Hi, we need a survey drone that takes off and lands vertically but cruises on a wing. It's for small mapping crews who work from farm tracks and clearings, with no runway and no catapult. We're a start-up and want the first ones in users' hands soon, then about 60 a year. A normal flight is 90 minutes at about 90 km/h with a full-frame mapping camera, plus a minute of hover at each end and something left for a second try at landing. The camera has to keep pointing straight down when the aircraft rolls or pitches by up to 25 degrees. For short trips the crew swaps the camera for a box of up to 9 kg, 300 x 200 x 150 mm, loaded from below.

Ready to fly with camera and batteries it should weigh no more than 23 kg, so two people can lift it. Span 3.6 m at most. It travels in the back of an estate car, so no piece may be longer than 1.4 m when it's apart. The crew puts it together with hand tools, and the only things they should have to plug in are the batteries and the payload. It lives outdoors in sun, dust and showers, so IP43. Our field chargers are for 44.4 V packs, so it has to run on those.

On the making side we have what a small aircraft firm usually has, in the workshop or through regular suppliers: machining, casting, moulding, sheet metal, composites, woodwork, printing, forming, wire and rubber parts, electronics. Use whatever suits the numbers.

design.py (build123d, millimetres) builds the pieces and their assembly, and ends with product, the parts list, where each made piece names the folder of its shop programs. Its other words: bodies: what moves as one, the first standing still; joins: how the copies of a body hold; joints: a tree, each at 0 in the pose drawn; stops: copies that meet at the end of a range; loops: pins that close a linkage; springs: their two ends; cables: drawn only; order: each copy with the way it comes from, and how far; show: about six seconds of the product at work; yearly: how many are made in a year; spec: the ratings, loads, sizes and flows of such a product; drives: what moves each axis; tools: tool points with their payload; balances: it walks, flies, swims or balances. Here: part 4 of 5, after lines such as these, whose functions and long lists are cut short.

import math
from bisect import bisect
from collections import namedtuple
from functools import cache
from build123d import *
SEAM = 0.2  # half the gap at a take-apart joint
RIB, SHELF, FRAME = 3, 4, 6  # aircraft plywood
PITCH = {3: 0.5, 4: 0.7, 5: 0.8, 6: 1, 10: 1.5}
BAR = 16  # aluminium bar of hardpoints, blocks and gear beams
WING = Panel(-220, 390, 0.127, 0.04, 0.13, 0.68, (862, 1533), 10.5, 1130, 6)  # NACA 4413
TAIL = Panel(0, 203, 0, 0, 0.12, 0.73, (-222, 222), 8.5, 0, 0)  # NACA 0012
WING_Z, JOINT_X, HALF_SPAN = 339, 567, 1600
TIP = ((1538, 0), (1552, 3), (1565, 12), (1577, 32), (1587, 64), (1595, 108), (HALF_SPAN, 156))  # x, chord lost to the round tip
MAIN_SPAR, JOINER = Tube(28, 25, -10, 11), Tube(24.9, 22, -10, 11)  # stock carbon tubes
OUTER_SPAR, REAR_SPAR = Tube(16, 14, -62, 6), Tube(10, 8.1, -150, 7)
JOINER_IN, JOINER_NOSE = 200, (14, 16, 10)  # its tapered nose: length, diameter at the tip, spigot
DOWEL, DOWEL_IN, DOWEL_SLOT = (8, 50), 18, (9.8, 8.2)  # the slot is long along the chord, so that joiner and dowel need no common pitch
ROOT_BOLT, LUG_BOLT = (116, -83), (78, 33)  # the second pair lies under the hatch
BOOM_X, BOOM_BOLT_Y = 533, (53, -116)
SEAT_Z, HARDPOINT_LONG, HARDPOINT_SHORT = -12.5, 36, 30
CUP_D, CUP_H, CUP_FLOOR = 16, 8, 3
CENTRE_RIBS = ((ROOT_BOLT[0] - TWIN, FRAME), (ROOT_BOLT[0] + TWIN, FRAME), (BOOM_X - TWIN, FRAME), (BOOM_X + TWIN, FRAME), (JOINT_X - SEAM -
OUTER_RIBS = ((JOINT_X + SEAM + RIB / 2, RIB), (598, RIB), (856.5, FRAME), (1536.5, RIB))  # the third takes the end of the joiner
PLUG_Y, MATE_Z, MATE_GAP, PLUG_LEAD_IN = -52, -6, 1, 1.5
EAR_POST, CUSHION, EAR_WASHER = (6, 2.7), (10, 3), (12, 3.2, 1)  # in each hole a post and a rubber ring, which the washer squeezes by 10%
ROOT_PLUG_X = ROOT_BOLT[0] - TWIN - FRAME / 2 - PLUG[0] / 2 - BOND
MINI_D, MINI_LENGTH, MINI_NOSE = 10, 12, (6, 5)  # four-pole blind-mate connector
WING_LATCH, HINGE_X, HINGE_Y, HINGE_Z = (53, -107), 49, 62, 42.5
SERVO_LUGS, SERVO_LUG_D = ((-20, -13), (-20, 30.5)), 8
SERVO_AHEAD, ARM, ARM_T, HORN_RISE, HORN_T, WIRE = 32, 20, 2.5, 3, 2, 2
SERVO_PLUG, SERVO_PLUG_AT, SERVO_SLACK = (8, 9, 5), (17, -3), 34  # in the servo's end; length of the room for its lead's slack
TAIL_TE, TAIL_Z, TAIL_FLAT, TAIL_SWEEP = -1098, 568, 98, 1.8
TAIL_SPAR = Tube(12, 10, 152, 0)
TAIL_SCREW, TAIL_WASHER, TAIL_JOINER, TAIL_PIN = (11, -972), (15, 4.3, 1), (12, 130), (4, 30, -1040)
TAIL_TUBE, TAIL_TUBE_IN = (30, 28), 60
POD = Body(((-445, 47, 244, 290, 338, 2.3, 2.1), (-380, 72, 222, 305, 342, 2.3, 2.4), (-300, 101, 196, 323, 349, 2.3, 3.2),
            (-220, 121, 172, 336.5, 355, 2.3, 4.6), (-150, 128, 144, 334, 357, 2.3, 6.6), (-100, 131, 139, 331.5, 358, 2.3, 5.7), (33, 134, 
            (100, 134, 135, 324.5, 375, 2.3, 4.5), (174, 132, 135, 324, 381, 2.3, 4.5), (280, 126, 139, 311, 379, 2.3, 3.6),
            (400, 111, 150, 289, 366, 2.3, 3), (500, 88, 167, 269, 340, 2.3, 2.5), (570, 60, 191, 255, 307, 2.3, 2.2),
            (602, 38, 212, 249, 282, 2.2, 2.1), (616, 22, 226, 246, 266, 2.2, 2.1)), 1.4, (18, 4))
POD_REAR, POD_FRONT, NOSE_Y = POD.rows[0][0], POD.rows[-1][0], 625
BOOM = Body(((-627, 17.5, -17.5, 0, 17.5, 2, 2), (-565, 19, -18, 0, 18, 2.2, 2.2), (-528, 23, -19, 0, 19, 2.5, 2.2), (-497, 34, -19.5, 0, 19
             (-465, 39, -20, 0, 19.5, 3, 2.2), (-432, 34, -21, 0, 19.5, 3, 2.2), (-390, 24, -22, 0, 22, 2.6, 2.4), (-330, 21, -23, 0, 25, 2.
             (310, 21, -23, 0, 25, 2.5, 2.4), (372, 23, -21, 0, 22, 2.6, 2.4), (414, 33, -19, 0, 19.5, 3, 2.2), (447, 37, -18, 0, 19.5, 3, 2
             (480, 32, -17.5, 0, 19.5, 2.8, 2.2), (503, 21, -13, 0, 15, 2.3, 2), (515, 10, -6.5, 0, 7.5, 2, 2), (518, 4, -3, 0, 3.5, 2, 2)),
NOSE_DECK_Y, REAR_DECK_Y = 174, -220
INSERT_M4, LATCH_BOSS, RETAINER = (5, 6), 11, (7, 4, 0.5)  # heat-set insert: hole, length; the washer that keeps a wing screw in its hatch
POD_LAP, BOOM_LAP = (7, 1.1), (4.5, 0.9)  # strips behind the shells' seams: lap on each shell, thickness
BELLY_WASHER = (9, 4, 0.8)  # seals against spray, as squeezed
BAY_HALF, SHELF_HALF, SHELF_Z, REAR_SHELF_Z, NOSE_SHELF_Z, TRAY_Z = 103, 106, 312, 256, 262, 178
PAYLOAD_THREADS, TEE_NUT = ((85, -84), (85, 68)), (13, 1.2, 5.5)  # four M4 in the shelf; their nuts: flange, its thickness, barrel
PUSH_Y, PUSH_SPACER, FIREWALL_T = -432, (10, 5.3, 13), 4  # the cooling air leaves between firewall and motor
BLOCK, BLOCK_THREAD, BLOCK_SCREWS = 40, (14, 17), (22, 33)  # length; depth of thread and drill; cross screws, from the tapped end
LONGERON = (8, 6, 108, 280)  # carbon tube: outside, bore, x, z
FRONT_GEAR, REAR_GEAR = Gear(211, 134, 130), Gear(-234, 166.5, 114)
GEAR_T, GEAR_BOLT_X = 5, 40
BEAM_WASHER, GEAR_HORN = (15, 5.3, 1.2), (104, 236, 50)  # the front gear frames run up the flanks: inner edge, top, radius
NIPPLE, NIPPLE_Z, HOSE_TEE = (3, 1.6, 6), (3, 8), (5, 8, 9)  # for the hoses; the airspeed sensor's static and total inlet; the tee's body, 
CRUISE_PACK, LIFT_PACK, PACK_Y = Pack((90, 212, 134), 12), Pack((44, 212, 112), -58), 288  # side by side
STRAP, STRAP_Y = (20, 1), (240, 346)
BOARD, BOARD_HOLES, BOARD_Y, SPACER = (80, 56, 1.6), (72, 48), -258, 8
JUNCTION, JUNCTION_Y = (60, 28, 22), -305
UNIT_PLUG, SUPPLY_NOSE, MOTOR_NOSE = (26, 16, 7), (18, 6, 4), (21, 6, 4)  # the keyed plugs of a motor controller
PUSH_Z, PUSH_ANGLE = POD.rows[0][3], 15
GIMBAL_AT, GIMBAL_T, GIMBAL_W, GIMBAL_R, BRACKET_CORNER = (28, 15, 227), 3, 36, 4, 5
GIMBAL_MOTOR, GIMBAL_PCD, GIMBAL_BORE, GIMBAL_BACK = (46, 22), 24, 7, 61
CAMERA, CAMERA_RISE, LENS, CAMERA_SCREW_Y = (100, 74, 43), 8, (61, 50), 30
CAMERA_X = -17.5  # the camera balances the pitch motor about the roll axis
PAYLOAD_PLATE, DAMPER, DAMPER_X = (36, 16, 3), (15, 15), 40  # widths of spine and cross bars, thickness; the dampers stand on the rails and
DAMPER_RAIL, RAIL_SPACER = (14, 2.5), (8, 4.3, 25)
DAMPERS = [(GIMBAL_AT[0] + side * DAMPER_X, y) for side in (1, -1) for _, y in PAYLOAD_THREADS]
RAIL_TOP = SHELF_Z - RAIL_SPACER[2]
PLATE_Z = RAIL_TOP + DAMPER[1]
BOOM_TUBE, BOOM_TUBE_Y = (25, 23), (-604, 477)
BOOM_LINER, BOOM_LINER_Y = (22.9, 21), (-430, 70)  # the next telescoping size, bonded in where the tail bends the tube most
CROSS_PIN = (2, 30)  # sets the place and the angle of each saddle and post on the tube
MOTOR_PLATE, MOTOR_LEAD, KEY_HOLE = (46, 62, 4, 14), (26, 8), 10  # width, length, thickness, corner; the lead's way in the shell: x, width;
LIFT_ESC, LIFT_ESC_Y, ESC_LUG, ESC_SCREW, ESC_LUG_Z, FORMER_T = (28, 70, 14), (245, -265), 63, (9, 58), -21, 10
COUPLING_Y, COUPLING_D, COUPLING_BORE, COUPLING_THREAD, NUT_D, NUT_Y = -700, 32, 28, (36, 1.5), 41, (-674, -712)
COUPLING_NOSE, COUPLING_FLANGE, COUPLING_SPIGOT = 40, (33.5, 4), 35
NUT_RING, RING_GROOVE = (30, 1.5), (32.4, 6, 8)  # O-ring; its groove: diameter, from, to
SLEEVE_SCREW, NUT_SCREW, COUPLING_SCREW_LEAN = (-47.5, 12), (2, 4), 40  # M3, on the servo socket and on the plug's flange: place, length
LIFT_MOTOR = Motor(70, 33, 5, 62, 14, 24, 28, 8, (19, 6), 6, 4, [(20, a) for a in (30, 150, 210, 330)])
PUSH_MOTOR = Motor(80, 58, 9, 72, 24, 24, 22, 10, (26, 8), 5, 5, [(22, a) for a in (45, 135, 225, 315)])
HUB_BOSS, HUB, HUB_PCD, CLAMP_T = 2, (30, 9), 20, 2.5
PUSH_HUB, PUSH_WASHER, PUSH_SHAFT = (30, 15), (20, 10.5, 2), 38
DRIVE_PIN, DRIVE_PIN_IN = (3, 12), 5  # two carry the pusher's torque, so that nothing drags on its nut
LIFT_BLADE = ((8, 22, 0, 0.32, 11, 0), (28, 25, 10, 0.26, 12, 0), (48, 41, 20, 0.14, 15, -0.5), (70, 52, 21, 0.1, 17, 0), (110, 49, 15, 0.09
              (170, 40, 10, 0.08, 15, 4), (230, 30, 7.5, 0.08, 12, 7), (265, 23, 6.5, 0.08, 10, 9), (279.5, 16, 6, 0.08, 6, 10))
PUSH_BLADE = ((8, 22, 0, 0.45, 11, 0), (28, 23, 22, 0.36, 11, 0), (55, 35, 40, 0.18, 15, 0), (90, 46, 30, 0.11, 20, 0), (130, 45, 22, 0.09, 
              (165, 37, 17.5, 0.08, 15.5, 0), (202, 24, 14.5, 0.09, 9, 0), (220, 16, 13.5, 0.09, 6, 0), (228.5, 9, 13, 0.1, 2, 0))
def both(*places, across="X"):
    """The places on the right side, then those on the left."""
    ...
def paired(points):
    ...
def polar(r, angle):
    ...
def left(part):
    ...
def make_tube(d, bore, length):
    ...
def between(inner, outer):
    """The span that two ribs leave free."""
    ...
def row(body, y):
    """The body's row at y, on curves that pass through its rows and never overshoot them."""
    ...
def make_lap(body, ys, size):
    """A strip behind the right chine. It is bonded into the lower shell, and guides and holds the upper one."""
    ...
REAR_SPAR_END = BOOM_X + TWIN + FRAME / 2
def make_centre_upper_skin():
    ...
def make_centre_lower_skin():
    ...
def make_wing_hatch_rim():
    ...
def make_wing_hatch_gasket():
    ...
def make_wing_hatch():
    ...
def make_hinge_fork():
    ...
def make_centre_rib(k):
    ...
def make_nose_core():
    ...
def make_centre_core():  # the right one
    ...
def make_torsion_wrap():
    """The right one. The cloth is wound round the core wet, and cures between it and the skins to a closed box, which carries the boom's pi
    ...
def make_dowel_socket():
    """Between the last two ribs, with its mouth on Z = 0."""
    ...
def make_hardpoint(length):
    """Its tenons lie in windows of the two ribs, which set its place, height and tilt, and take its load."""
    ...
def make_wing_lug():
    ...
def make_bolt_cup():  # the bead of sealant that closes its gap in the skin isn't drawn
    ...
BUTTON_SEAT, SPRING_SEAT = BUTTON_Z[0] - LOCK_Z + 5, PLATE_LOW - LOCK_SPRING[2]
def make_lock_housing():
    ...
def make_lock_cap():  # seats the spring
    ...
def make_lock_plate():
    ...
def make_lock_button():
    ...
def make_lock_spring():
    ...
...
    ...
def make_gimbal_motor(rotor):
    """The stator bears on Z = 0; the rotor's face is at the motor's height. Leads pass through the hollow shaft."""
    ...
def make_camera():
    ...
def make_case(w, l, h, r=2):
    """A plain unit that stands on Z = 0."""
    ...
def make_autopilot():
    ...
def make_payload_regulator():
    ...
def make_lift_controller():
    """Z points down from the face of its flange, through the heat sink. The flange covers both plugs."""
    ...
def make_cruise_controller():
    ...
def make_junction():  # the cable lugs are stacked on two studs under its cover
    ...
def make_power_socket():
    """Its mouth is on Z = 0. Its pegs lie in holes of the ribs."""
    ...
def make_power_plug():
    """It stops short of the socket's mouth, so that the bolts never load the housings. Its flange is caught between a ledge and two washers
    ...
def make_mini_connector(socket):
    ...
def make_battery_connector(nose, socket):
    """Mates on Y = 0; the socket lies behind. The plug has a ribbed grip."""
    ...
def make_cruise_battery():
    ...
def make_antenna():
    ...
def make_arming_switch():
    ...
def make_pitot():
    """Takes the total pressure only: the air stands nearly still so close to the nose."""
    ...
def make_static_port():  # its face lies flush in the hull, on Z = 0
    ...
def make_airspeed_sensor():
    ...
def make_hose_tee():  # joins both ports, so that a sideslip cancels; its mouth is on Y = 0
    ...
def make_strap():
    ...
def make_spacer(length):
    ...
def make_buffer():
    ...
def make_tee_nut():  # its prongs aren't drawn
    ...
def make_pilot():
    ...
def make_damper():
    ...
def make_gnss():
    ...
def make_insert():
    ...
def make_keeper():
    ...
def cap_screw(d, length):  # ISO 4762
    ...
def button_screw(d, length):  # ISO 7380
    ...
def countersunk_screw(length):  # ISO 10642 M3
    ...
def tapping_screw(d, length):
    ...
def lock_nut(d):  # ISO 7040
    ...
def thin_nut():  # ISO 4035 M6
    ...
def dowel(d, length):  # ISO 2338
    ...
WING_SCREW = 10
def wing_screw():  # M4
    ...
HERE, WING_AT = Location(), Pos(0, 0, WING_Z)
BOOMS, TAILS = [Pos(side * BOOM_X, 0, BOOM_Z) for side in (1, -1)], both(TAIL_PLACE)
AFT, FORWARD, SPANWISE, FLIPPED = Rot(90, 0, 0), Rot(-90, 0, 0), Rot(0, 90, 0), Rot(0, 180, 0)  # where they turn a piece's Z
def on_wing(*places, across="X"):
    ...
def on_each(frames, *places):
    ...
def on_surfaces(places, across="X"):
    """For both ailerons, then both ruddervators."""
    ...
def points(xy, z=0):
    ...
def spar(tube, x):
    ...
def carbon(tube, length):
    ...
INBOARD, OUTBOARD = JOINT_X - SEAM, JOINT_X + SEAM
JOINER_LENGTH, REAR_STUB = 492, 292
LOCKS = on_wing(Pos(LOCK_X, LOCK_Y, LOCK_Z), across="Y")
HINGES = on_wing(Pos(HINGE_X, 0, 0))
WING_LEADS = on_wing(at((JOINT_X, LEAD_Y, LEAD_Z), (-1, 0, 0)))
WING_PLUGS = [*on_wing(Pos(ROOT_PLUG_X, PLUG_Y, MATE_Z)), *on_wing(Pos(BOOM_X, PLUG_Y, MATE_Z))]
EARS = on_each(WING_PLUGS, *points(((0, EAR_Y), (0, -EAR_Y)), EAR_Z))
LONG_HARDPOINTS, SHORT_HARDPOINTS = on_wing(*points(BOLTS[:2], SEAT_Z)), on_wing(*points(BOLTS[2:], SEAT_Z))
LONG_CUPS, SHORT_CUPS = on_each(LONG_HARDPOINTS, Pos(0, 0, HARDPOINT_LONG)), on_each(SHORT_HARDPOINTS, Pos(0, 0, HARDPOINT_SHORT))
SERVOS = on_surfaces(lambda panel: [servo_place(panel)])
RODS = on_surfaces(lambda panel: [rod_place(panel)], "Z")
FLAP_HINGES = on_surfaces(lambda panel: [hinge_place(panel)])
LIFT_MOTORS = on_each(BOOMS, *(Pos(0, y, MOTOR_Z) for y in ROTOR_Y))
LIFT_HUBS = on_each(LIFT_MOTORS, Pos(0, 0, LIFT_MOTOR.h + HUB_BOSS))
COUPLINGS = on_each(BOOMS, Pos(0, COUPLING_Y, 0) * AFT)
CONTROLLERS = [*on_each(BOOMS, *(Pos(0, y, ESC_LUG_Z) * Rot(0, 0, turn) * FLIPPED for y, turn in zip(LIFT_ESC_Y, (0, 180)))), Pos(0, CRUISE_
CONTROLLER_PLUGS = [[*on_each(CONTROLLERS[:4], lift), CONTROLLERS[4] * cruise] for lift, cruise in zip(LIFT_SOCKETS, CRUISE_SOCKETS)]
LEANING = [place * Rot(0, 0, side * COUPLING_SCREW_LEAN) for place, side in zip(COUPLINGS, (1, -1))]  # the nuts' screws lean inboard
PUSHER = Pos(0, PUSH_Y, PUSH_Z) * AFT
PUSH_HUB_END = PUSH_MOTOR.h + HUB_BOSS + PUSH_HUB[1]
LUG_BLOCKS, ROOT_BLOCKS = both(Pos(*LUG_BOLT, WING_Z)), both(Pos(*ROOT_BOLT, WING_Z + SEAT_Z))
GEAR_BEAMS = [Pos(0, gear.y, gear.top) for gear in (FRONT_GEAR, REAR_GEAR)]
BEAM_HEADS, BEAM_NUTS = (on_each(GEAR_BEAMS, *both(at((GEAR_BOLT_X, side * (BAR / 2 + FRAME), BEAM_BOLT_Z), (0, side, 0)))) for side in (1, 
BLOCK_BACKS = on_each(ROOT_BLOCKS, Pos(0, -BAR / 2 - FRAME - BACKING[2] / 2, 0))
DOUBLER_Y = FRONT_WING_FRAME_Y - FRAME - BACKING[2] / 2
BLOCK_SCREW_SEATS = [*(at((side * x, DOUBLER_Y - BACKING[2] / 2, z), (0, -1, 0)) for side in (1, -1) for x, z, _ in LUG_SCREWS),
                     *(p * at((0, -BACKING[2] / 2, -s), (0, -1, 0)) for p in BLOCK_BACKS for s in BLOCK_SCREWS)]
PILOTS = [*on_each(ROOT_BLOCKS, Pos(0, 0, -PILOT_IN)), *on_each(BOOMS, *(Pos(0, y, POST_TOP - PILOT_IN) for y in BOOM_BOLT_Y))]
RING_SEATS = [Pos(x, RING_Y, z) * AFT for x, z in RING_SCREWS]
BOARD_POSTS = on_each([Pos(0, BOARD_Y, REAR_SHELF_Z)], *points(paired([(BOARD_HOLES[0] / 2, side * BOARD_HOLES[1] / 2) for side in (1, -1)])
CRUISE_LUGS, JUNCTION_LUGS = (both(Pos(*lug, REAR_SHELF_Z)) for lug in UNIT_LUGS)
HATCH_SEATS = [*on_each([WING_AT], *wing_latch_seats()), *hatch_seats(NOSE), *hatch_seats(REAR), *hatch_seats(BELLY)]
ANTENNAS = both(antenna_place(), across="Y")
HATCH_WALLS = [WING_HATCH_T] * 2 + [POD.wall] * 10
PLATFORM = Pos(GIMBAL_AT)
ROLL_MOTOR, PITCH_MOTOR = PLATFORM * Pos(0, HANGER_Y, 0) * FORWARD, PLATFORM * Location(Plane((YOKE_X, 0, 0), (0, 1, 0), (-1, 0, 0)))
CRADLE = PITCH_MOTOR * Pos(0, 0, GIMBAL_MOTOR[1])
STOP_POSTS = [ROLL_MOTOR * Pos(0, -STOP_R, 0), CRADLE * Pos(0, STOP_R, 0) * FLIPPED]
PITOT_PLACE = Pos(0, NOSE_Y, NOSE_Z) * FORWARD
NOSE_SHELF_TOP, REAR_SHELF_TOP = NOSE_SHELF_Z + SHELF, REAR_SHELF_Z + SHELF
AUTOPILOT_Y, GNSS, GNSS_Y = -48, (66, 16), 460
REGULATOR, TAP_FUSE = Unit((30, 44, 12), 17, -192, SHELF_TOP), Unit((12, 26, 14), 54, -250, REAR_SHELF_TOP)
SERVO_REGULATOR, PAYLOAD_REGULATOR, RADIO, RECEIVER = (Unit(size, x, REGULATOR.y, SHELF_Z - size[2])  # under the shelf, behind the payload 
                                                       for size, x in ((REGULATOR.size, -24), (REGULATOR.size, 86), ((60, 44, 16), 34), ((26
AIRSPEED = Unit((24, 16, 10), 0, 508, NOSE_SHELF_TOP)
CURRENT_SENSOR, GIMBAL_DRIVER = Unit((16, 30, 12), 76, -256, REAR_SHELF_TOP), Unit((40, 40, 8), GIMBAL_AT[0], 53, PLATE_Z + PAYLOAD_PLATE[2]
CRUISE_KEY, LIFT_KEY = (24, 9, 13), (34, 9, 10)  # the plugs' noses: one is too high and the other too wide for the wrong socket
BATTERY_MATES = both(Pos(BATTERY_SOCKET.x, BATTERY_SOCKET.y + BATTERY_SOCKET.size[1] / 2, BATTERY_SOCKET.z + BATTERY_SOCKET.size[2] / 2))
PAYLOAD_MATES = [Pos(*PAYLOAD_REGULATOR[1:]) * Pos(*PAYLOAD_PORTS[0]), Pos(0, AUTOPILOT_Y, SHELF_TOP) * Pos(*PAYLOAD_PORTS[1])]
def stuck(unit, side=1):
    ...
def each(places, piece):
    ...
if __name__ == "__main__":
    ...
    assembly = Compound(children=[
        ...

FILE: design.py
        HERE * make_lap(POD, NOSE_LAP_YS, POD_LAP),  # Right nose lap-1
        HERE * left(make_lap(POD, NOSE_LAP_YS, POD_LAP)),  # Left nose lap-1
        HERE * make_lap(POD, REAR_LAP_YS, POD_LAP),  # Right rear lap-1
        HERE * left(make_lap(POD, REAR_LAP_YS, POD_LAP)),  # Left rear lap-1
        HERE * make_saddle_rail(),  # Right saddle rail-1
        HERE * left(make_saddle_rail()),  # Left saddle rail-1
        HERE * make_saddle_gasket(),  # Right saddle gasket-1
        HERE * left(make_saddle_gasket()),  # Left saddle gasket-1
        *each([*(p * Pos(0, 0, -wall - 0.9) for p, wall in zip(HATCH_SEATS, HATCH_WALLS)), *RING_SEATS], make_insert()),  # Insert
        *each(HATCH_SEATS[:8], wing_screw()),  # Hatch screw
        *each([p * Pos(0, 0, -wall - 0.12) * FLIPPED for p, wall in zip(HATCH_SEATS[:8], HATCH_WALLS)], make_tube(*RETAINER)),  # Screw retainer
        *each(HATCH_SEATS[8:], make_tube(*BELLY_WASHER)),  # Belly washer
        *each(on_each(HATCH_SEATS[8:], Pos(0, 0, BELLY_WASHER[2])), button_screw(4, 8)),  # Belly screw
        Pos(0, POD_FRONT, NOSE_Z) * make_nose_cap(),  # Nose cap-1
        PITOT_PLACE * make_pitot(),  # Pitot tube-1
        *each(static_places(), make_static_port()),  # Static port
        *each(ANTENNAS, make_antenna()),  # Antenna
        *each(on_each(ANTENNAS, Pos(0, 0, -POD.wall - 0.1) * FLIPPED), thin_nut()),  # Antenna nut
        HERE * make_nose_frame(),  # Nose frame-1
        HERE * make_battery_frame(),  # Battery frame-1
        HERE * make_gear_frame(False),  # Gear frame-1
        HERE * make_gear_frame(True),  # Front gear frame-1
        HERE * make_front_bulkhead(),  # Front bulkhead-1
        HERE * make_front_wing_frame(),  # Front wing frame-1
        HERE * make_rear_wing_frame(),  # Rear wing frame-1
        HERE * make_rear_bulkhead(),  # Rear bulkhead-1
        HERE * make_rear_gear_frame(),  # Rear gear frame-1
        HERE * make_firewall(),  # Firewall-1
        HERE * make_tail_ring(),  # Tail ring-1
        HERE * make_outlet_screen(),  # Outlet screen-1
        Pos(SIDE_VENT[0], RING_Y, PUSH_Z) * FORWARD * make_lead_bush(),  # Lead bush-1
        *each(on_each(RING_SEATS, Pos(0, 0, FIREWALL_T)), button_screw(4, 10)),  # Firewall screw
        HERE * make_avionics_shelf(),  # Avionics shelf-1
        *each(points(paired(PAYLOAD_THREADS), SHELF_TOP), make_tee_nut()),  # Payload nut
        HERE * make_battery_tray(),  # Battery tray-1
        HERE * make_nose_shelf(),  # Nose shelf-1
        HERE * make_rear_shelf(),  # Rear shelf-1
        *each(both(Pos(LONGERON[2], REAR_DECK_Y - FRAME, LONGERON[3]) * FORWARD), carbon(LONGERON, LONGERON_LENGTH)),  # Longeron
        *each(GEAR_BEAMS, make_gear_beam()),  # Gear beam
        *each([*BEAM_HEADS, *BEAM_NUTS], make_tube(*BEAM_WASHER)),  # Beam washer
        *each(on_each(BEAM_HEADS, Pos(0, 0, BEAM_WASHER[2])), button_screw(5, 40)),  # Beam bolt
        *each(on_each(BEAM_NUTS, Pos(0, 0, BEAM_WASHER[2])), lock_nut(5)),  # Beam nut
        *each(ROOT_BLOCKS, make_root_block()),  # Root block
        *each(LUG_BLOCKS, make_lug_block()),  # Lug block
        *each(both(Pos(0, DOUBLER_Y, 0), across="Y"), make_frame_doubler()),  # Frame doubler
        *each(on_each(BLOCK_BACKS, Pos(0, 0, -sum(BLOCK_SCREWS) / 2)), make_backing_plate()),  # Backing plate
        *each(PILOTS, make_pilot()),  # Hollow dowel
        *each(BLOCK_SCREW_SEATS, button_screw(4, 20)),  # Block screw
        Pos(0, FRONT_GEAR.y, 0) * make_gear(FRONT_GEAR),  # Front gear bow-1
        Pos(0, REAR_GEAR.y, 0) * make_gear(REAR_GEAR),  # Rear gear bow-1
        *each(on_each(GEAR_BEAMS, *both(Pos(GEAR_BOLT_X, 0, -GEAR_T) * FLIPPED)), button_screw(6, 16)),  # Gear bolt
        # cruise drive
        PUSHER * make_stator(PUSH_MOTOR),  # Cruise stator-1
        PUSHER * make_winding(PUSH_MOTOR),  # Cruise winding-1
        *each([PUSHER * Pos(0, 0, z) for z in bearing_z(PUSH_MOTOR)], make_motor_bearing(PUSH_MOTOR)),  # Cruise motor bearing
        PUSHER * make_rotor(PUSH_MOTOR),  # Cruise rotor-1
        *each([PUSHER * Pos(*polar(r, a), -PUSH_SPACER[2]) for r, a in PUSH_MOTOR.holes], make_tube(*PUSH_SPACER)),  # Cruise motor spacer
        *each([PUSHER * Pos(*polar(r, a), PUSH_Y - RING_Y) * FLIPPED for r, a in PUSH_MOTOR.holes], cap_screw(5, 25)),  # Cruise motor screw
        *each(on_each([PUSHER], *points(DRIVE_PINS, PUSH_MOTOR.h + HUB_BOSS - DRIVE_PIN_IN)), dowel(*DRIVE_PIN)),  # Drive pin
        PUSHER * Pos(0, 0, PUSH_HUB_END) * FLIPPED * Rot(0, 0, 90 + PUSH_ANGLE) * make_propeller(PUSH_BLADE, PUSH_HUB, PUSH_MOTOR.shaft, PIN_HOLES, DRIVE_PIN[0] + 0.05),  # Pusher propeller-1
        PUSHER * Pos(0, 0, PUSH_HUB_END) * make_tube(*PUSH_WASHER),  # Propeller washer-1
        PUSHER * Pos(0, 0, PUSH_HUB_END + PUSH_WASHER[2]) * lock_nut(10),  # Propeller nut-1
        CONTROLLERS[4] * make_cruise_controller(),  # Cruise controller-1
        *each(on_each(CRUISE_LUGS, Pos(0, 0, SHELF + 2)), button_screw(3, 12)),  # Cruise controller screw
        *each(on_each(CRUISE_LUGS, FLIPPED), lock_nut(3)),  # Cruise controller nut
        *each(CONTROLLER_PLUGS[0], make_lead_plug(UNIT_PLUG, SUPPLY_NOSE)),  # Controller plug
        *each(CONTROLLER_PLUGS[1], make_lead_plug(UNIT_PLUG, MOTOR_NOSE)),  # Motor plug
        # supply and avionics
        Pos(CRUISE_PACK.x, PACK_Y, TRAY_Z + SHELF) * make_cruise_battery(),  # Cruise battery-1
        Pos(LIFT_PACK.x, PACK_Y, TRAY_Z + SHELF) * make_case(*LIFT_PACK.size, 5),  # Lift battery-1
        *each([Pos(0, y, TRAY_Z) for y in STRAP_Y], make_strap()),  # Battery strap
        BATTERY_MATES[0] * make_battery_connector(CRUISE_KEY, True),  # Cruise battery socket-1
        BATTERY_MATES[0] * make_battery_connector(CRUISE_KEY, False),  # Cruise battery plug-1
        BATTERY_MATES[1] * make_battery_connector(LIFT_KEY, True),  # Lift battery socket-1
        BATTERY_MATES[1] * make_battery_connector(LIFT_KEY, False),  # Lift battery plug-1
        *[stuck(CURRENT_SENSOR, side) for side in (1, -1)],  # Current sensor
        *[stuck(TAP_FUSE, side) for side in (1, -1)],  # Tap fuse
        Pos(0, JUNCTION_Y, REAR_SHELF_TOP) * make_junction(),  # Lift junction-1
        *each(on_each(JUNCTION_LUGS, Pos(0, 0, SHELF + 2)), button_screw(3, 12)),  # Junction screw
        *each(on_each(JUNCTION_LUGS, FLIPPED), lock_nut(3)),  # Junction nut
        Pos(0, BOARD_Y, REAR_SHELF_TOP + SPACER) * make_power_board(),  # Power board-1
        *each(on_each(BOARD_POSTS, Pos(0, 0, SHELF)), make_spacer(SPACER)),  # Board spacer
        *each(on_each(BOARD_POSTS, FLIPPED), button_screw(3, 8)),  # Spacer screw
        *each(on_each(BOARD_POSTS, Pos(0, 0, SHELF + SPACER + BOARD[2])), button_screw(3, 5)),  # Board screw
        *[stuck(REGULATOR, side) for side in (1, -1)],  # Avionics regulator
        stuck(SERVO_REGULATOR),  # Servo regulator-1
        Pos(*PAYLOAD_REGULATOR[1:]) * make_payload_regulator(),  # Payload regulator-1
        *each(PAYLOAD_MATES, make_lead_plug(SERVO_PLUG, SERVO_NOSE)),  # Payload plug
        Pos(0, AUTOPILOT_Y, SHELF_TOP) * make_autopilot(),  # Autopilot-1
        stuck(RADIO),  # Telemetry radio-1
        stuck(RECEIVER),  # Control receiver-1
        Pos(0, GNSS_Y, NOSE_SHELF_TOP) * make_gnss(),  # Satellite receiver-1
        Pos(0, AIRSPEED.y, AIRSPEED.z) * make_airspeed_sensor(),  # Airspeed sensor-1
        Pos(0, AIRSPEED.y + AIRSPEED.size[1] / 2, AIRSPEED.z + NIPPLE_Z[0]) * make_hose_tee(),  # Hose tee-1
        arming_place() * make_arming_switch(),  # Arming switch-1
        *each(both(Pos(ROOT_PLUG_X, PLUG_Y, SHELF_TOP), across="Y"), make_plug_stand()),  # Plug stand
        *each(EARS, make_plug_cushion()),  # Plug cushion
        *each(on_each(EARS, Pos(0, 0, EAR_POST[1])), make_tube(*EAR_WASHER)),  # Plug washer
        *each(on_each(EARS, Pos(0, 0, EAR_POST[1] + EAR_WASHER[2])), tapping_screw(2.9, 6.5)),  # Plug screw
        *each(WING_PLUGS, make_power_plug()),  # Power plug
        *each(WING_PLUGS, make_power_socket()),  # Power socket
        *each([*WING_LEADS, *on_each(COUPLINGS, Pos(0, 0, -COUPLING_NOSE - SEAM) * FLIPPED)], make_mini_connector(False)),  # Servo plug
        *each([*WING_LEADS, *on_each(COUPLINGS, Pos(0, 0, -COUPLING_NOSE - SEAM) * FLIPPED)], make_mini_connector(True)),  # Servo socket
        # camera platform
        *each([Pos(0, y, RAIL_TOP) for _, y in PAYLOAD_THREADS], make_damper_rail()),  # Damper rail
        *each(points(paired(PAYLOAD_THREADS), RAIL_TOP), make_tube(*RAIL_SPACER)),  # Rail spacer
        *each(on_each(points(paired(PAYLOAD_THREADS), RAIL_TOP - DAMPER_RAIL[1]), FLIPPED), button_screw(4, 35)),  # Rail screw
        *each(points(DAMPERS, RAIL_TOP), make_damper()),  # Damper
        *each([*points(DAMPERS, PLATE_Z + PAYLOAD_PLATE[2]), *on_each(points(DAMPERS, RAIL_TOP - DAMPER_RAIL[1]), FLIPPED)], button_screw(4, 8)),  # Damper screw
        Pos(0, 0, PLATE_Z) * make_payload_plate(),  # Payload plate-1
        stuck(GIMBAL_DRIVER),  # Platform driver-1
        PLATFORM * HANGER.place * make_bracket(HANGER),  # Camera hanger-1
        *each(on_each(points(HANGER_TAPS, PLATE_Z - GIMBAL_T), FLIPPED), button_screw(3, 6)),  # Hanger screw
        PLATFORM * YOKE.place * make_bracket(YOKE),  # Camera yoke-1
        *each([ROLL_MOTOR, PITCH_MOTOR], make_gimbal_motor(False)),  # Platform stator
        *each([ROLL_MOTOR, PITCH_MOTOR], make_gimbal_motor(True)),  # Platform rotor
        *each(on_each([*on_each([ROLL_MOTOR, PITCH_MOTOR], Pos(0, 0, -GIMBAL_T) * FLIPPED), ROLL_MOTOR * Pos(0, 0, GIMBAL_MOTOR[1] + GIMBAL_T)], *points(GIMBAL_HOLES)), button_screw(3, 8)),  # Platform screw
        *each([ROLL_MOTOR * Pos(0, 0, z) for z in (-GIMBAL_T, GIMBAL_MOTOR[1])] + [PITCH_MOTOR * Pos(0, 0, -GIMBAL_T)], make_tube(GIMBAL_BORE - 0.05, GIMBAL_BORE - 1.2, GIMBAL_T)),  # Cable bush
        CRADLE * make_camera_cradle(),  # Camera cradle-1
        *each(on_each([CRADLE], *points(GIMBAL_HOLES, GIMBAL_T)), countersunk_screw(8)),  # Cradle screw
        PLATFORM * Pos(CAMERA_X, 0, 0) * make_camera(),  # Camera-1
        *each([CRADLE * Pos(side * CAMERA_SCREW_Y, 0, 0) * FLIPPED for side in (1, -1)], button_screw(3, 8)),  # Camera screw
        *each(STOP_POSTS, make_spacer(GIMBAL_MOTOR[1])),  # Stop post
        *each(on_each(STOP_POSTS, Pos(0, 0, GIMBAL_MOTOR[1])), make_buffer()),  # Stop buffer
        *each(on_each(STOP_POSTS, Pos(0, 0, -GIMBAL_T) * FLIPPED), button_screw(3, 8)),  # Stop screw
        # centre wing
        WING_AT * make_centre_upper_skin(),  # Centre upper skin-1
        WING_AT * make_centre_lower_skin(),  # Centre lower skin-1
        HERE * make_front_fairing(),  # Front fairing-1
        HERE * make_rear_fairing(),  # Rear fairing-1
        HERE * make_fairing_seal(NOSE_DECK_Y, 1),  # Front fairing seal-1
        HERE * make_fairing_seal(REAR_DECK_Y, -1),  # Rear fairing seal-1
        WING_AT * spar(MAIN_SPAR, -INBOARD) * carbon(MAIN_SPAR, 2 * INBOARD),  # Main spar-1
        WING_AT * spar(REAR_SPAR, -REAR_SPAR_END) * carbon(REAR_SPAR, 2 * REAR_SPAR_END),  # Rear spar-1
        *each(on_wing(Pos(CENTRE_RIBS[0][0], 0, 0)), make_centre_rib(0)),  # Centre rib A
        *each(on_wing(Pos(CENTRE_RIBS[1][0], 0, 0)), make_centre_rib(1)),  # Centre rib B
        *each(on_wing(Pos(CENTRE_RIBS[2][0], 0, 0)), make_centre_rib(2)),  # Centre rib C
        *each(on_wing(Pos(CENTRE_RIBS[3][0], 0, 0)), make_centre_rib(3)),  # Centre rib D
        *each(on_wing(Pos(CENTRE_RIBS[4][0], 0, 0)), make_centre_rib(4)),  # Centre rib E
        WING_AT * make_nose_core(),  # Nose core-1
        WING_AT * make_centre_core(),  # Right centre core-1
        WING_AT * left(make_centre_core()),  # Left centre core-1
        WING_AT * make_torsion_wrap(),  # Right torsion wrap-1
        WING_AT * left(make_torsion_wrap()),  # Left torsion wrap-1
        *each(on_wing(spar(REAR_SPAR, between(*CENTRE_RIBS[3:])[1])), make_dowel_socket()),  # Dowel socket
        *each(LONG_HARDPOINTS, make_hardpoint(HARDPOINT_LONG)),  # Long hardpoint
        *each(SHORT_HARDPOINTS, make_hardpoint(HARDPOINT_SHORT)),  # Short hardpoint
        *each([*LONG_CUPS, *SHORT_CUPS], make_bolt_cup()),  # Bolt cup
        *each(on_each(LONG_CUPS, Pos(0, 0, CUP_FLOOR)), cap_screw(6, 50)),  # Long wing bolt
        *each(on_each(SHORT_CUPS, Pos(0, 0, CUP_FLOOR)), cap_screw(6, 45)),  # Short wing bolt
        *each(on_wing(Pos(*LUG_BOLT, 0), across="Y"), make_wing_lug()),  # Wing lug
        *each(on_wing(Pos(*LUG_BOLT, BAR)), cap_screw(6, 30)),  # Lug bolt
        WING_AT * make_wing_hatch(),  # Wing hatch-1
        WING_AT * make_wing_hatch_rim(),  # Wing hatch rim-1
        WING_AT * make_wing_hatch_gasket(),  # Wing hatch gasket-1
        *each(HINGES, make_hinge_fork()),  # Hinge fork
        *each(on_each(HINGES, Pos(-5, HINGE_Y, HINGE_Z) * SPANWISE), dowel(2, 10)),  # Hinge pin
        *each(LOCKS, make_lock_housing()),  # Lock housing
        *each(LOCKS, make_lock_cap()),  # Lock cap
        *each(LOCKS, make_lock_plate()),  # Lock plate
        *each(LOCKS, make_lock_button()),  # Lock button
        *each(on_each(LOCKS, Pos(0, 0, SPRING_SEAT)), make_lock_spring()),  # Lock spring
        # outer wings
        WING_AT * make_outer_skin(1),  # Right outer upper skin-1
        WING_AT * make_outer_skin(-1),  # Right outer lower skin-1
        WING_AT * make_left_outer_skin(1),  # Left outer upper skin-1
        WING_AT * make_left_outer_skin(-1),  # Left outer lower skin-1
        WING_AT * make_wing_tip(),  # Right wing tip-1
        WING_AT * make_left_wing_tip(),  # Left wing tip-1
        *each(on_wing(spar(JOINER, JOINT_X - JOINER_IN)), carbon(JOINER, JOINER_LENGTH)),  # Wing joiner
        *each(on_wing(spar(JOINER, JOINT_X - JOINER_IN)), make_joiner_nose()),  # Joiner nose
        *each(on_wing(spar(OUTER_SPAR, OUTBOARD)), carbon(OUTER_SPAR, TIP[0][0] - OUTBOARD)),  # Outer spar
        *each(on_wing(spar(REAR_SPAR, OUTBOARD)), carbon(REAR_SPAR, REAR_STUB)),  # Rear stub spar
        *each(on_wing(spar(REAR_SPAR, JOINT_X - DOWEL_IN)), dowel(*DOWEL)),  # Wing dowel
        *each(on_each(LOCKS, SPANWISE), make_lock_pin()),  # Lock pin
        *each(on_wing(Pos(OUTER_RIBS[0][0], 0, 0)), make_outer_rib(0)),  # Outer rib A
        *each(on_wing(Pos(OUTER_RIBS[1][0], 0, 0)), make_outer_rib(1)),  # Outer rib B
        *each(on_wing(Pos(OUTER_RIBS[2][0], 0, 0)), make_outer_rib(2)),  # Outer rib C
        *each(on_wing(Pos(OUTER_RIBS[3][0], 0, 0)), make_outer_rib(3)),  # Outer rib D
        WING_AT * make_root_core(),  # Right root core-1
        WING_AT * left(make_root_core()),  # Left root core-1
        WING_AT * make_outer_core(),  # Right outer core-1
        WING_AT * left(make_outer_core()),  # Left outer core-1
        *each(on_wing(web_place(WING, fixed_web_ahead()), across="Z"), make_web(WING, fixed_web_ahead())),  # Wing web
        WING_AT * make_flap_skin(WING, 1),  # Right aileron upper skin-1
        WING_AT * make_flap_skin(WING, -1),  # Right aileron lower skin-1
        WING_AT * make_left_aileron_skin(1),  # Left aileron upper skin-1
        WING_AT * make_left_aileron_skin(-1),  # Left aileron lower skin-1
        *each(on_wing(web_place(WING, flap_web_ahead(WING)), across="Z"), make_web(WING, flap_web_ahead(WING))),  # Aileron web
        *each(on_wing(Pos(flap_rib_x(WING)[0], 0, 0)), make_flap_rib(WING, flap_rib_x(WING)[0])),  # Aileron root rib
        *each(on_wing(Pos(flap_rib_x(WING)[1], 0, 0)), make_flap_rib(WING, flap_rib_x(WING)[1])),  # Aileron tip rib
        WING_AT * make_flap_core(WING),  # Right aileron core-1
        WING_AT * left(make_flap_core(WING)),  # Left aileron core-1
        *each(FLAP_HINGES[:2], make_horn(WING)),  # Aileron horn
        *each(on_wing(strip_place(WING)), make_hinge_strip(WING)),  # Aileron hinge strip
        SERVOS[0] * make_servo_frame(WING),  # Right servo frame-1

        SERVOS[1] * make_left_servo_frame(),  # Left servo frame-1
        SERVOS[0] * make_servo_cover(WING),  # Right servo cover-1
        SERVOS[1] * make_left_servo_cover(),  # Left servo cover-1
        # servos and linkages
        *each(on_surfaces(lambda panel: [servo_place(panel)], "Z"), make_servo_case()),  # Servo
        *each(on_surfaces(lambda panel: [servo_place(panel)], "Y"), make_servo_arm()),  # Servo arm
        *each(on_surfaces(lambda panel: [servo_place(panel) * servo_socket()], "Z"), make_lead_plug(SERVO_PLUG, SERVO_NOSE)),  # Servo lead plug
        *each(on_surfaces(lambda panel: on_each([servo_place(panel)], *on_each(points(SERVO_LUGS, COVER_SEAT), FLIPPED))), tapping_screw(2.2, 9.5)),  # Servo screw
        *each(RODS, make_pushrod()),  # Pushrod
        *each(on_each(RODS, *(Pos(-ARM_T / 2 - 0.2, y, 0) * SPANWISE * FLIPPED for y in (0, -ROD_SPAN))), make_keeper()),  # Pushrod keeper
        # booms and lift drives
        *each(BOOMS, make_boom_shell(1)),  # Boom upper shell
        *each(BOOMS, make_boom_shell(-1)),  # Boom lower shell
        *each(on_each(BOOMS, Pos(0, BOOM_LAP_Y, 0), Pos(0, BOOM_LAP_Y, 0) * Rot(0, 0, 180)), make_lap(BOOM, (-BOOM_LAP_HALF, BOOM_LAP_HALF), BOOM_LAP)),  # Boom lap
        *each(on_each(BOOMS, Pos(0, BOOM_TUBE_Y[0], 0) * FORWARD), make_boom_tube(BOOM_TUBE, BOOM_TUBE_Y)),  # Boom tube
        *each(on_each(BOOMS, Pos(0, BOOM_LINER_Y[0], 0) * FORWARD), make_boom_tube(BOOM_LINER, BOOM_LINER_Y)),  # Boom liner
        *each(on_each(BOOMS, *(Pos(0, y, 0) * AFT for y in SADDLE_YS)), make_motor_saddle()),  # Motor saddle
        *each(on_each(BOOMS, *(Pos(0, y, 0) * AFT for y in BOOM_BOLT_Y)), make_boom_post()),  # Boom post
        *each(on_each(BOOMS, *(Pos(-CROSS_PIN[1] / 2, y, 0) * SPANWISE for y in (*SADDLE_YS, *BOOM_BOLT_Y))), dowel(*CROSS_PIN)),  # Cross pin
        *each(on_each(BOOMS, *(Pos(0, y, 0) for y in FORMER_Y)), make_boom_former()),  # Boom former
        *each(BOOMS, make_pylon()),  # Pylon
        *each(on_each(LIFT_MOTORS, Pos(0, 0, -MOTOR_PLATE[2])), make_motor_plate()),  # Motor plate
        *each(on_each(LIFT_MOTORS, *points(PLATE_SCREWS)), countersunk_screw(8)),  # Motor plate screw
        *each(LIFT_MOTORS, make_stator(LIFT_MOTOR)),  # Lift stator
        *each(LIFT_MOTORS, make_winding(LIFT_MOTOR)),  # Lift winding
        *each(on_each(LIFT_MOTORS, *(Pos(0, 0, z) for z in bearing_z(LIFT_MOTOR))), make_motor_bearing(LIFT_MOTOR)),  # Lift motor bearing
        *each(LIFT_MOTORS, make_rotor(LIFT_MOTOR)),  # Lift rotor
        *each(on_each(LIFT_MOTORS, *on_each(points(MOTOR_HOLES, -MOTOR_PLATE[2]), FLIPPED)), button_screw(4, 8)),  # Lift motor screw
        *each(on_each(BOOMS, *(Pos(x, y, row(BOOM, y)[2]) for x, y in KEY_HOLES)), make_key_plug()),  # Key hole plug
        *each(on_each(BOOMS, *(Pos(0, y, 0) * Rot(0, 0, turn) for y in LIFT_ESC_Y for turn in (0, 180))), make_controller_rail()),  # Controller rail
        *each(LIFT_HUBS[::3], make_propeller(LIFT_BLADE, HUB, LIFT_MOTOR.shaft, HUB_HOLES)),  # CCW propeller
        *each(LIFT_HUBS[1:3], left(make_propeller(LIFT_BLADE, HUB, LIFT_MOTOR.shaft, HUB_HOLES))),  # CW propeller
        *each(on_each(LIFT_HUBS, Pos(0, 0, HUB[1])), make_propeller_clamp()),  # Propeller clamp
        *each(on_each(LIFT_HUBS, *points(HUB_HOLES, HUB[1] + CLAMP_T)), button_screw(3, 16)),  # Propeller screw
        *each(CONTROLLERS[:4], make_lift_controller()),  # Lift controller
        *each(on_each(CONTROLLERS[:4], *points(paired([(ESC_SCREW[0], side * ESC_SCREW[1]) for side in (1, -1)]), 2)), tapping_screw(2.9, 9.5)),  # Lift controller screw
        *each(COUPLINGS, make_coupling_socket()),  # Coupling socket
        *each(on_each(COUPLINGS, Pos(0, MINI_D / 2 + SLEEVE_SCREW[1], SLEEVE_SCREW[0]) * FORWARD), button_screw(3, SLEEVE_SCREW[1])),  # Sleeve screw
        # tail
        *each(COUPLINGS, make_coupling_plug()),  # Coupling plug
        *each(LEANING, make_coupling_nut()),  # Coupling nut
        *each(on_each(LEANING, Pos(0, COUPLING_FLANGE[0] / 2 + NUT_SCREW[1], NUT_SCREW[0]) * FORWARD), button_screw(3, NUT_SCREW[1])),  # Nut screw
        *each(on_each(COUPLINGS, Pos(0, 0, sum(RING_GROOVE[1:]) / 2)), make_nut_ring()),  # Nut ring
        *each(on_each(COUPLINGS, Pos(0, 0, COUPLING_FLANGE[1])), carbon(TAIL_TUBE, TAIL_TUBE_LENGTH)),  # Tail tube
        HERE * make_tail_cone(),  # Right tail cone-1
        HERE * make_left_tail_cone(),  # Left tail cone-1
        HERE * make_tail_knuckle(True),  # Right tail knuckle-1
        HERE * make_left_tail_knuckle(),  # Left tail knuckle-1
        Pos(0, TAIL_SCREW[1], TAIL_Z) * make_tail_joiner(),  # Tail joiner-1
        Pos(-TAIL_PIN[1] / 2, TAIL_PIN[2], TAIL_Z) * SPANWISE * dowel(*TAIL_PIN[:2]),  # Tail pin-1
        Pos(*TAIL_SCREW, TAIL_SCREW_SEAT) * make_tube(*TAIL_WASHER),  # Tail washer-1
        Pos(*TAIL_SCREW, TAIL_SCREW_SEAT + TAIL_WASHER[2]) * button_screw(4, 16),  # Tail screw-1
        *each(TAILS, make_tail_skin(1)),  # Tail upper skin
        *each(TAILS, make_tail_skin(-1)),  # Tail lower skin
        *each(on_each(TAILS, spar(TAIL_SPAR, -TAIL_SPAR_HALF)), carbon(TAIL_SPAR, 2 * TAIL_SPAR_HALF)),  # Tail spar
        *each(TAILS, make_tail_core()),  # Tail core
        *each(on_each(TAILS, web_place(TAIL, fixed_web_ahead())), make_web(TAIL, fixed_web_ahead())),  # Tail web
        *each(TAILS, make_flap_skin(TAIL, 1)),  # Ruddervator upper skin
        *each(TAILS, make_flap_skin(TAIL, -1)),  # Ruddervator lower skin
        *each(on_each(TAILS, web_place(TAIL, flap_web_ahead(TAIL))), make_web(TAIL, flap_web_ahead(TAIL))),  # Ruddervator web
        *each(on_each(TAILS, *(Pos(x, 0, 0) for x in flap_rib_x(TAIL))), make_flap_rib(TAIL, 0)),  # Ruddervator rib
        *each(TAILS, make_flap_core(TAIL)),  # Ruddervator core
        *each(FLAP_HINGES[2:], make_horn(TAIL)),  # Ruddervator horn
        *each(on_each(TAILS, strip_place(TAIL)), make_hinge_strip(TAIL)),  # Ruddervator hinge strip
        *each(SERVOS[2:], make_servo_frame(TAIL)),  # Tail servo frame
        *each(SERVOS[2:], make_servo_cover(TAIL)),  # Tail servo cover
    ])


# ======================================================================== product

def copies(name, *numbers):
    return [f"{name}-{n}" for n in numbers or (1,)]


def run(name, count, lot=1):
    """The lot-th run of count copies."""
    return copies(name, *range(count * (lot - 1) + 1, count * lot + 1))


def ones(*names, n=1):
    return [f"{name}-{n}" for name in names]


def xyz(vector):
    return [round(v, 4) for v in vector]


def way(place, local=(0, 0, 1)):
    return xyz((place * Pos(local)).position - place.position)


def made(material, finish, *names, **words):
    return {name: {"folder": name.lower().replace(" ", "_"), "material": material, "finish": finish, **words} for name in names}


def bought(what, finish, grams, **words):
    return {"bought": what, "finish": finish, "grams": grams, **({"material": "aluminium 6061-T6"} if finish == ANODISED else {}), **words}


def foam_block(litres):
    """Bought cut to size, as glass is: the shop has no hot wire."""
    return bought("extruded polystyrene board, 30 kg/m3, hot-wire cut to the section", "light blue foam", round(30 * litres), material="XPS foam")


def carbon_tube(tube, length, more=""):
    d, bore = tube[:2]
    return bought(f"carbon fibre tube {d} x {bore}, {length:.0f} long{more}", "black plastic", round(math.pi / 4 * (d * d - bore * bore) * length * 1.55e-3), material="carbon fibre")


def thread(d, start, end, male=False, pitch=None):
    return {"male": male, "d": d, "pitch": pitch or PITCH[d], "from": xyz(start), "to": xyz(end)}


def tapped(d, xy, z0, z1):
    return [thread(d, (x, y, z0), (x, y, z1)) for x, y in xy]


SIDES, SURFACES = ("Right", "Left"), ("right aileron", "left aileron", "right ruddervator", "left ruddervator")
ROTORS = ("front right rotor", "rear right rotor", "front left rotor", "rear left rotor")
PROPELLERS = ("CCW propeller-1", "CW propeller-1", "CW propeller-2", "CCW propeller-2")
CENTRE_RIB_NAMES, OUTER_RIB_NAMES = [f"Centre rib {c}" for c in "ABCDE"], [f"Outer rib {c}" for c in "ABCD"]
LIFT_UNIT, CRUISE_UNIT = "brushless outrunner motor 6214 KV210, 12S, 65 A peak", "brushless outrunner motor 7224 KV160, 12S, 80 A peak"
SERVO_UNIT, GIMBAL_UNIT = "digital wing servo 15 mm, steel gears, 7.4 V 2 A, 2.2 N m", "gimbal motor 4108 with encoder, 12 V 1.5 A, 0.15 N m"
TOP_HATCHES, GEAR_FRAMES = ("Nose hatch", "Rear hatch", "Wing hatch"), ("Front gear frame", "Gear frame", "Rear gear frame")
WHITE, BLACK, ANODISED = "white plastic", "black plastic", "black anodised"

PIECES = {
    **made("ASA", WHITE, "Hull", "Nose deck", "Rear deck", "Nose hatch", "Rear hatch", "Belly cover", "Centre upper skin", "Centre lower skin", "Boom upper shell", "Boom lower shell",
           *(f"{part} {face} skin" for part in ("Right outer", "Left outer", "Right aileron", "Left aileron", "Tail", "Ruddervator") for face in ("upper", "lower"))),
    **made("PA12", WHITE, "Nose hatch rim", "Rear hatch rim", "Belly rim", "Wing hatch rim", "Hatch tongue", "Nose cap", "Front fairing", "Rear fairing", "Tail ring", "Wing hatch", "Hinge fork", "Window bezel",
           "Lock housing", "Lock cap", "Dowel socket", "Joiner nose", "Boom former", "Boom lap", "Controller rail", "Pylon", "Plug stand",
           *(f"{side} {part}" for side in SIDES for part in ("wing tip", "tail cone", "tail knuckle", "nose lap", "rear lap", "saddle rail", "latch plate")),
           *(f"{place} servo {part}" for place in (*SIDES, "Tail") for part in ("frame", "cover"))),
    **made("PA12", "grey plastic", "Lock button"),
    **made("plywood", "plywood", "Nose frame", "Battery frame", *GEAR_FRAMES, "Front bulkhead", "Front wing frame", "Rear wing frame", "Rear bulkhead", "Avionics shelf", "Battery tray", "Nose shelf",
           "Rear shelf", *CENTRE_RIB_NAMES, *OUTER_RIB_NAMES, "Wing web", "Aileron web", "Aileron root rib", "Aileron tip rib", "Tail web", "Ruddervator web", "Ruddervator rib"),
    **made("aluminium 6061-T6", "aluminium", "Firewall", "Payload plate", "Damper rail", "Camera cradle", "Bolt cup", "Aileron horn", "Ruddervator horn", "Tail joiner"),
    **made("aluminium 6061-T6", "anodised aluminium", "Gear beam", "Root block", "Lug block", "Frame doubler", "Backing plate", "Long hardpoint", "Short hardpoint", "Wing lug"),
    **made("aluminium 6061-T6", ANODISED, "Motor saddle", "Boom post", "Motor plate", "Propeller clamp", "Coupling plug"),
    **made("aluminium 6061-T6", ANODISED, "Coupling socket", threads=[thread(COUPLING_THREAD[0], (0, 0, 0), (0, 0, -THREAD_LENGTH), True, COUPLING_THREAD[1])]),
    **made("aluminium 6061-T6", ANODISED, "Coupling nut", threads=[thread(COUPLING_THREAD[0], (0, 0, NUT_MOUTH), (0, 0, 0), False, COUPLING_THREAD[1])]),
    **made("aluminium 7075-T6", "white paint", "Front gear bow", "Rear gear bow"),
    **made("aluminium 5052-H32", "aluminium", "Camera hanger", "Camera yoke"),
    **made("stainless steel 304", "stainless steel", "Lock plate", "Lock spring"),
    **made("stainless spring steel 301", "stainless steel", "Pushrod"),
    **made("stainless steel 303", "stainless steel", "Lock pin"),
    **made("fabric", "fabric", "Aileron hinge strip", "Ruddervator hinge strip", flexible=True),
    **made("FR4", "green plastic", "Power board"),
    **made("acrylic", "clear", "Camera window"),
    **made("rubber EPDM", "black rubber", "Plug cushion"),
    "Nose core": foam_block(0.35), "Tail core": foam_block(0.8), "Ruddervator core": foam_block(0.1),
    **{f"{side} {part} core": foam_block(litres) for side in SIDES for part, litres in (("centre", 1.7), ("root", 1), ("outer", 1.4), ("aileron", 0.35))},
    **{f"{side} torsion wrap": bought("biaxial carbon cloth 160 g/m2, fibres at 45 degrees, laid in the skins' epoxy", BLACK, 75, material="carbon fibre", flexible=True) for side in SIDES},
    "Boom liner": carbon_tube(BOOM_LINER, BOOM_LINER_Y[1] - BOOM_LINER_Y[0], ", cross-drilled with its tube"),
    "Longeron": carbon_tube(LONGERON, LONGERON_LENGTH), "Main spar": carbon_tube(MAIN_SPAR, 2 * INBOARD, ", wound on a ground mandrel, H9"), "Rear spar": carbon_tube(REAR_SPAR, 2 * REAR_SPAR_END),
    "Wing joiner": carbon_tube(JOINER, JOINER_LENGTH, ", centreless ground, h9"), "Outer spar": carbon_tube(OUTER_SPAR, TIP[0][0] - OUTBOARD), "Rear stub spar": carbon_tube(REAR_SPAR, REAR_STUB),
    "Boom tube": carbon_tube(BOOM_TUBE, BOOM_TUBE_Y[1] - BOOM_TUBE_Y[0], ", cross-drilled"), "Tail tube": carbon_tube(TAIL_TUBE, TAIL_TUBE_LENGTH), "Tail spar": carbon_tube(TAIL_SPAR, 2 * TAIL_SPAR_HALF),
    "Lift stator": bought(LIFT_UNIT, ANODISED, 150, threads=tapped(4, MOTOR_HOLES, 0, LIFT_MOTOR.base)),
    "Lift winding": bought(LIFT_UNIT, "copper", 55),
    "Lift motor bearing": bought(LIFT_UNIT, "steel", 7),
    "Lift rotor": bought(LIFT_UNIT, ANODISED, 91, threads=tapped(3, HUB_HOLES, LIFT_MOTOR.h + HUB_BOSS, LIFT_MOTOR.h - 4)),
    "Cruise stator": bought(CRUISE_UNIT, ANODISED, 330, threads=tapped(5, [polar(*hole) for hole in PUSH_MOTOR.holes], 0, PUSH_MOTOR.base)),
    "Cruise winding": bought(CRUISE_UNIT, "copper", 150),
    "Cruise motor bearing": bought(CRUISE_UNIT, "steel", 19),
    "Cruise rotor": bought(CRUISE_UNIT, ANODISED, 262, threads=[thread(10, (0, 0, PUSH_MOTOR.h + PUSH_SHAFT), (0, 0, PUSH_HUB_END), True)]),
    "CCW propeller": bought("carbon propeller 22 x 7.2 inch, counter-clockwise", "#3c3e42 plastic", 55, material="carbon fibre"),
    "CW propeller": bought("carbon propeller 22 x 7.2 inch, clockwise", "#3c3e42 plastic", 55, material="carbon fibre"),
    "Pusher propeller": bought("carbon propeller 18 x 13 inch", BLACK, 50, material="carbon fibre"),
    "Lift controller": bought("brushless motor controller 12S 80 A with heat sink, potted", ANODISED, 72),
    "Cruise controller": bought("brushless motor controller 12S 80 A with heat sink and brake", ANODISED, 85),
    "Servo": bought(SERVO_UNIT, ANODISED, 38), "Servo arm": bought(SERVO_UNIT, "aluminium", 3),
    "Platform stator": bought(GIMBAL_UNIT, ANODISED, 55, threads=tapped(3, GIMBAL_HOLES, 0, 6)),
    "Platform rotor": bought(GIMBAL_UNIT, ANODISED, 45, threads=tapped(3, GIMBAL_HOLES, GIMBAL_MOTOR[1], GIMBAL_MOTOR[1] - 6)),
    "Platform driver": bought("two-axis gimbal controller 12 V 3 A", BLACK, 20),
    "Camera": bought("full-frame mapping camera with 35 mm lens, 12 V 6 W", BLACK, 420,
                     threads=[thread(3, (CAMERA[0] / 2, side * CAMERA_SCREW_Y, 0), (CAMERA[0] / 2 - 6, side * CAMERA_SCREW_Y, 0)) for side in (1, -1)]),
    "Damper": bought("silicone gel bobbin mount 15 x 15, 2.2 N/mm, M4 female both ends", "black rubber", 6, threads=[*tapped(4, [(0, 0)], 0, 6), *tapped(4, [(0, 0)], DAMPER[1], DAMPER[1] - 6)]),
    "Rail spacer": bought("round spacer 8 x 4.3 x 25", "aluminium", 2.5, material="aluminium 6061-T6"),
    "Cruise motor spacer": bought("round spacer 10 x 5.3 x 13", "aluminium", 2, material="aluminium 6061-T6"),
    "Stop post": bought("hexagon spacer M3 x 22, female", "aluminium", 1.2, material="aluminium 6061-T6", threads=tapped(3, [(0, 0)], 0, GIMBAL_MOTOR[1])),
    "Stop buffer": bought("rubber buffer 9 x 6 with M3 stud", "black rubber", 1, threads=[thread(3, (0, 0, 0), (0, 0, -6), True)]),
    "Payload nut": bought("pronged tee nut M4", "zinc steel", 1.6, threads=tapped(4, [(0, 0)], TEE_NUT[1], 0.3 - SHELF)),
    "Hollow dowel": bought("hollow dowel 8 x 6.4 x 14", "stainless steel", 2, material="stainless steel 303"),
    "Cruise battery": bought("semi-solid lithium polymer battery pack 12S 44.4 V 32 Ah 5 C with handle, protection board and thermistor", "#2b3440 plastic", 4750),
    "Lift battery": bought("lithium polymer battery pack 12S 44.4 V 8 Ah 45 C with protection board and thermistor", "#2b3440 plastic", 1950),
    "Battery strap": bought("hook-and-loop strap 20 x 650", "black fabric", 8, material="fabric"),
    **{f"Cruise battery {half}": bought(f"keyed anti-spark battery {half}, 2 x 120 A, nose 24 x 13", "yellow plastic", 18) for half in ("socket", "plug")},
    **{f"Lift battery {half}": bought(f"keyed anti-spark battery {half}, 2 x 180 A, 300 A for 30 s, nose 34 x 10", "red plastic", 22) for half in ("socket", "plug")},
    "Current sensor": bought("Hall current sensor 300 A, 5 V", BLACK, 20),
    "Tap fuse": bought("in-line holder with blade fuse, 10 A 58 V", BLACK, 7),
    "Lift junction": bought("two-pole junction block, M8 studs, 300 A, with insulating cover", BLACK, 60),
    "Avionics regulator": bought("step-down regulator 60 V to 5 V 5 A", ANODISED, 22),
    "Servo regulator": bought("step-down regulator 60 V to 7.4 V 10 A", ANODISED, 28),
    "Payload regulator": bought("step-down regulator 60 V to 12 V 5 A", ANODISED, 22),
    "Autopilot": bought("autopilot with triple IMU, ADS-B receiver and two supply inputs, 5 V 3 W", "orange plastic", 75),
    "Telemetry radio": bought("telemetry radio 900 MHz, 5 V 4 W", ANODISED, 50),
    "Control receiver": bought("radio control receiver 2.4 GHz, 5 V 0.5 W", BLACK, 15),
    "Satellite receiver": bought("RTK GNSS receiver with compass, 5 V 1 W", BLACK, 50),
    "Airspeed sensor": bought("differential pressure sensor, 5 V", BLACK, 6),
    "Arming switch": bought("sealed arming push switch 12 mm with lamp, 5 V", "red plastic", 4),
    "Inlet screen": bought("stainless wire mesh, 0.8 openings, 76 x 52", "stainless steel", 3, material="stainless steel 304"),
    "Outlet screen": bought("stainless wire mesh, 0.8 openings, 87 x 69", "stainless steel", 3, material="stainless steel 304"),
    "Drain screen": bought("stainless wire mesh, 0.8 openings, 11 round", "stainless steel", 0.1, material="stainless steel 304"),
    "Pitot tube": bought("pitot tube 6 mm", "aluminium", 4),
    "Static port": bought("flush static port 5 mm, with nipple for 3 mm hose", "aluminium", 0.5),
    "Hose tee": bought("push-on tee for 3 mm hose", WHITE, 0.3, material="PA6"),
    "Antenna": bought("elbow whip antenna 900 MHz, bulkhead mount", BLACK, 24, threads=[thread(6, (0, 0, 0), (0, 0, -8), True)]),
    "Power plug": bought("blind-mate plug with flange for floating mount, 2 x 150 A and 15 signal contacts", BLACK, 22),
    "Power socket": bought("blind-mate socket with locating pegs, 2 x 150 A and 15 signal contacts", BLACK, 24),
    "Controller plug": bought("keyed plug, 2 x 80 A and 2 signal contacts", "yellow plastic", 6),
    "Motor plug": bought("keyed plug, 3 x 80 A, with contacts that unclip", "yellow plastic", 7),
    "Servo lead plug": bought("keyed plug, 3 x 5 A", BLACK, 0.6),
    "Payload plug": bought("keyed plug, 3 x 5 A, with finger grip", BLACK, 0.6),
    "Servo plug": bought("blind-mate plug, 4 x 5 A", BLACK, 2),
    "Servo socket": bought("blind-mate socket, 4 x 5 A", BLACK, 2),
    "Board spacer": bought("hexagon spacer M3 x 8, female", "brass", 1, threads=tapped(3, [(0, 0)], 0, SPACER)),
    "Hatch screw": bought("wing screw M4 x 10", "stainless steel", 3, threads=[thread(4, (0, 0, 0), (0, 0, -WING_SCREW), True)]),
    "Screw retainer": bought("nylon retaining washer for M4", WHITE, 0.02, material="PA6"),
    **{f"{name} washer": bought(f"wide washer {bore} x {d} x {t}", "stainless steel", round(math.pi / 4 * (d * d - bore * bore) * t * 7.9e-3, 1), material="stainless steel 304")
       for name, (d, bore, t) in (("Beam", BEAM_WASHER), ("Plug", EAR_WASHER), ("Tail", TAIL_WASHER))},
    "Belly washer": bought("EPDM sealing washer 4 x 9 x 1", "black rubber", 0.1, material="rubber EPDM"),
    **{f"{name} gasket": bought("soft self-adhesive EPDM foam tape 3 x 2", "black foam", 1, material="foam") for name in (*TOP_HATCHES, "Right saddle", "Left saddle")},
    **{f"{end} fairing seal": bought("soft self-adhesive EPDM foam tape 5 x 4", "black foam", 1, material="foam") for end in ("Front", "Rear")},
    "Lead bush": bought("rubber cable bush 19 x 12 with flange", "black rubber", 1.5, material="rubber EPDM"),
    "Key hole plug": bought("rubber plug 10 x 6", "black rubber", 0.6, material="rubber EPDM"),
    "Cable bush": bought("nylon cable bush 7 x 5.8 x 3", WHITE, 0.1, material="PA6"),
    "Pushrod keeper": bought("push-on retaining clip for a 2 mm rod", "steel", 0.1),
    "Insert": {"bought": "INSERT M4x6"},
    "Nut ring": {"bought": "ORING 30x1.5", "material": "rubber EPDM"},
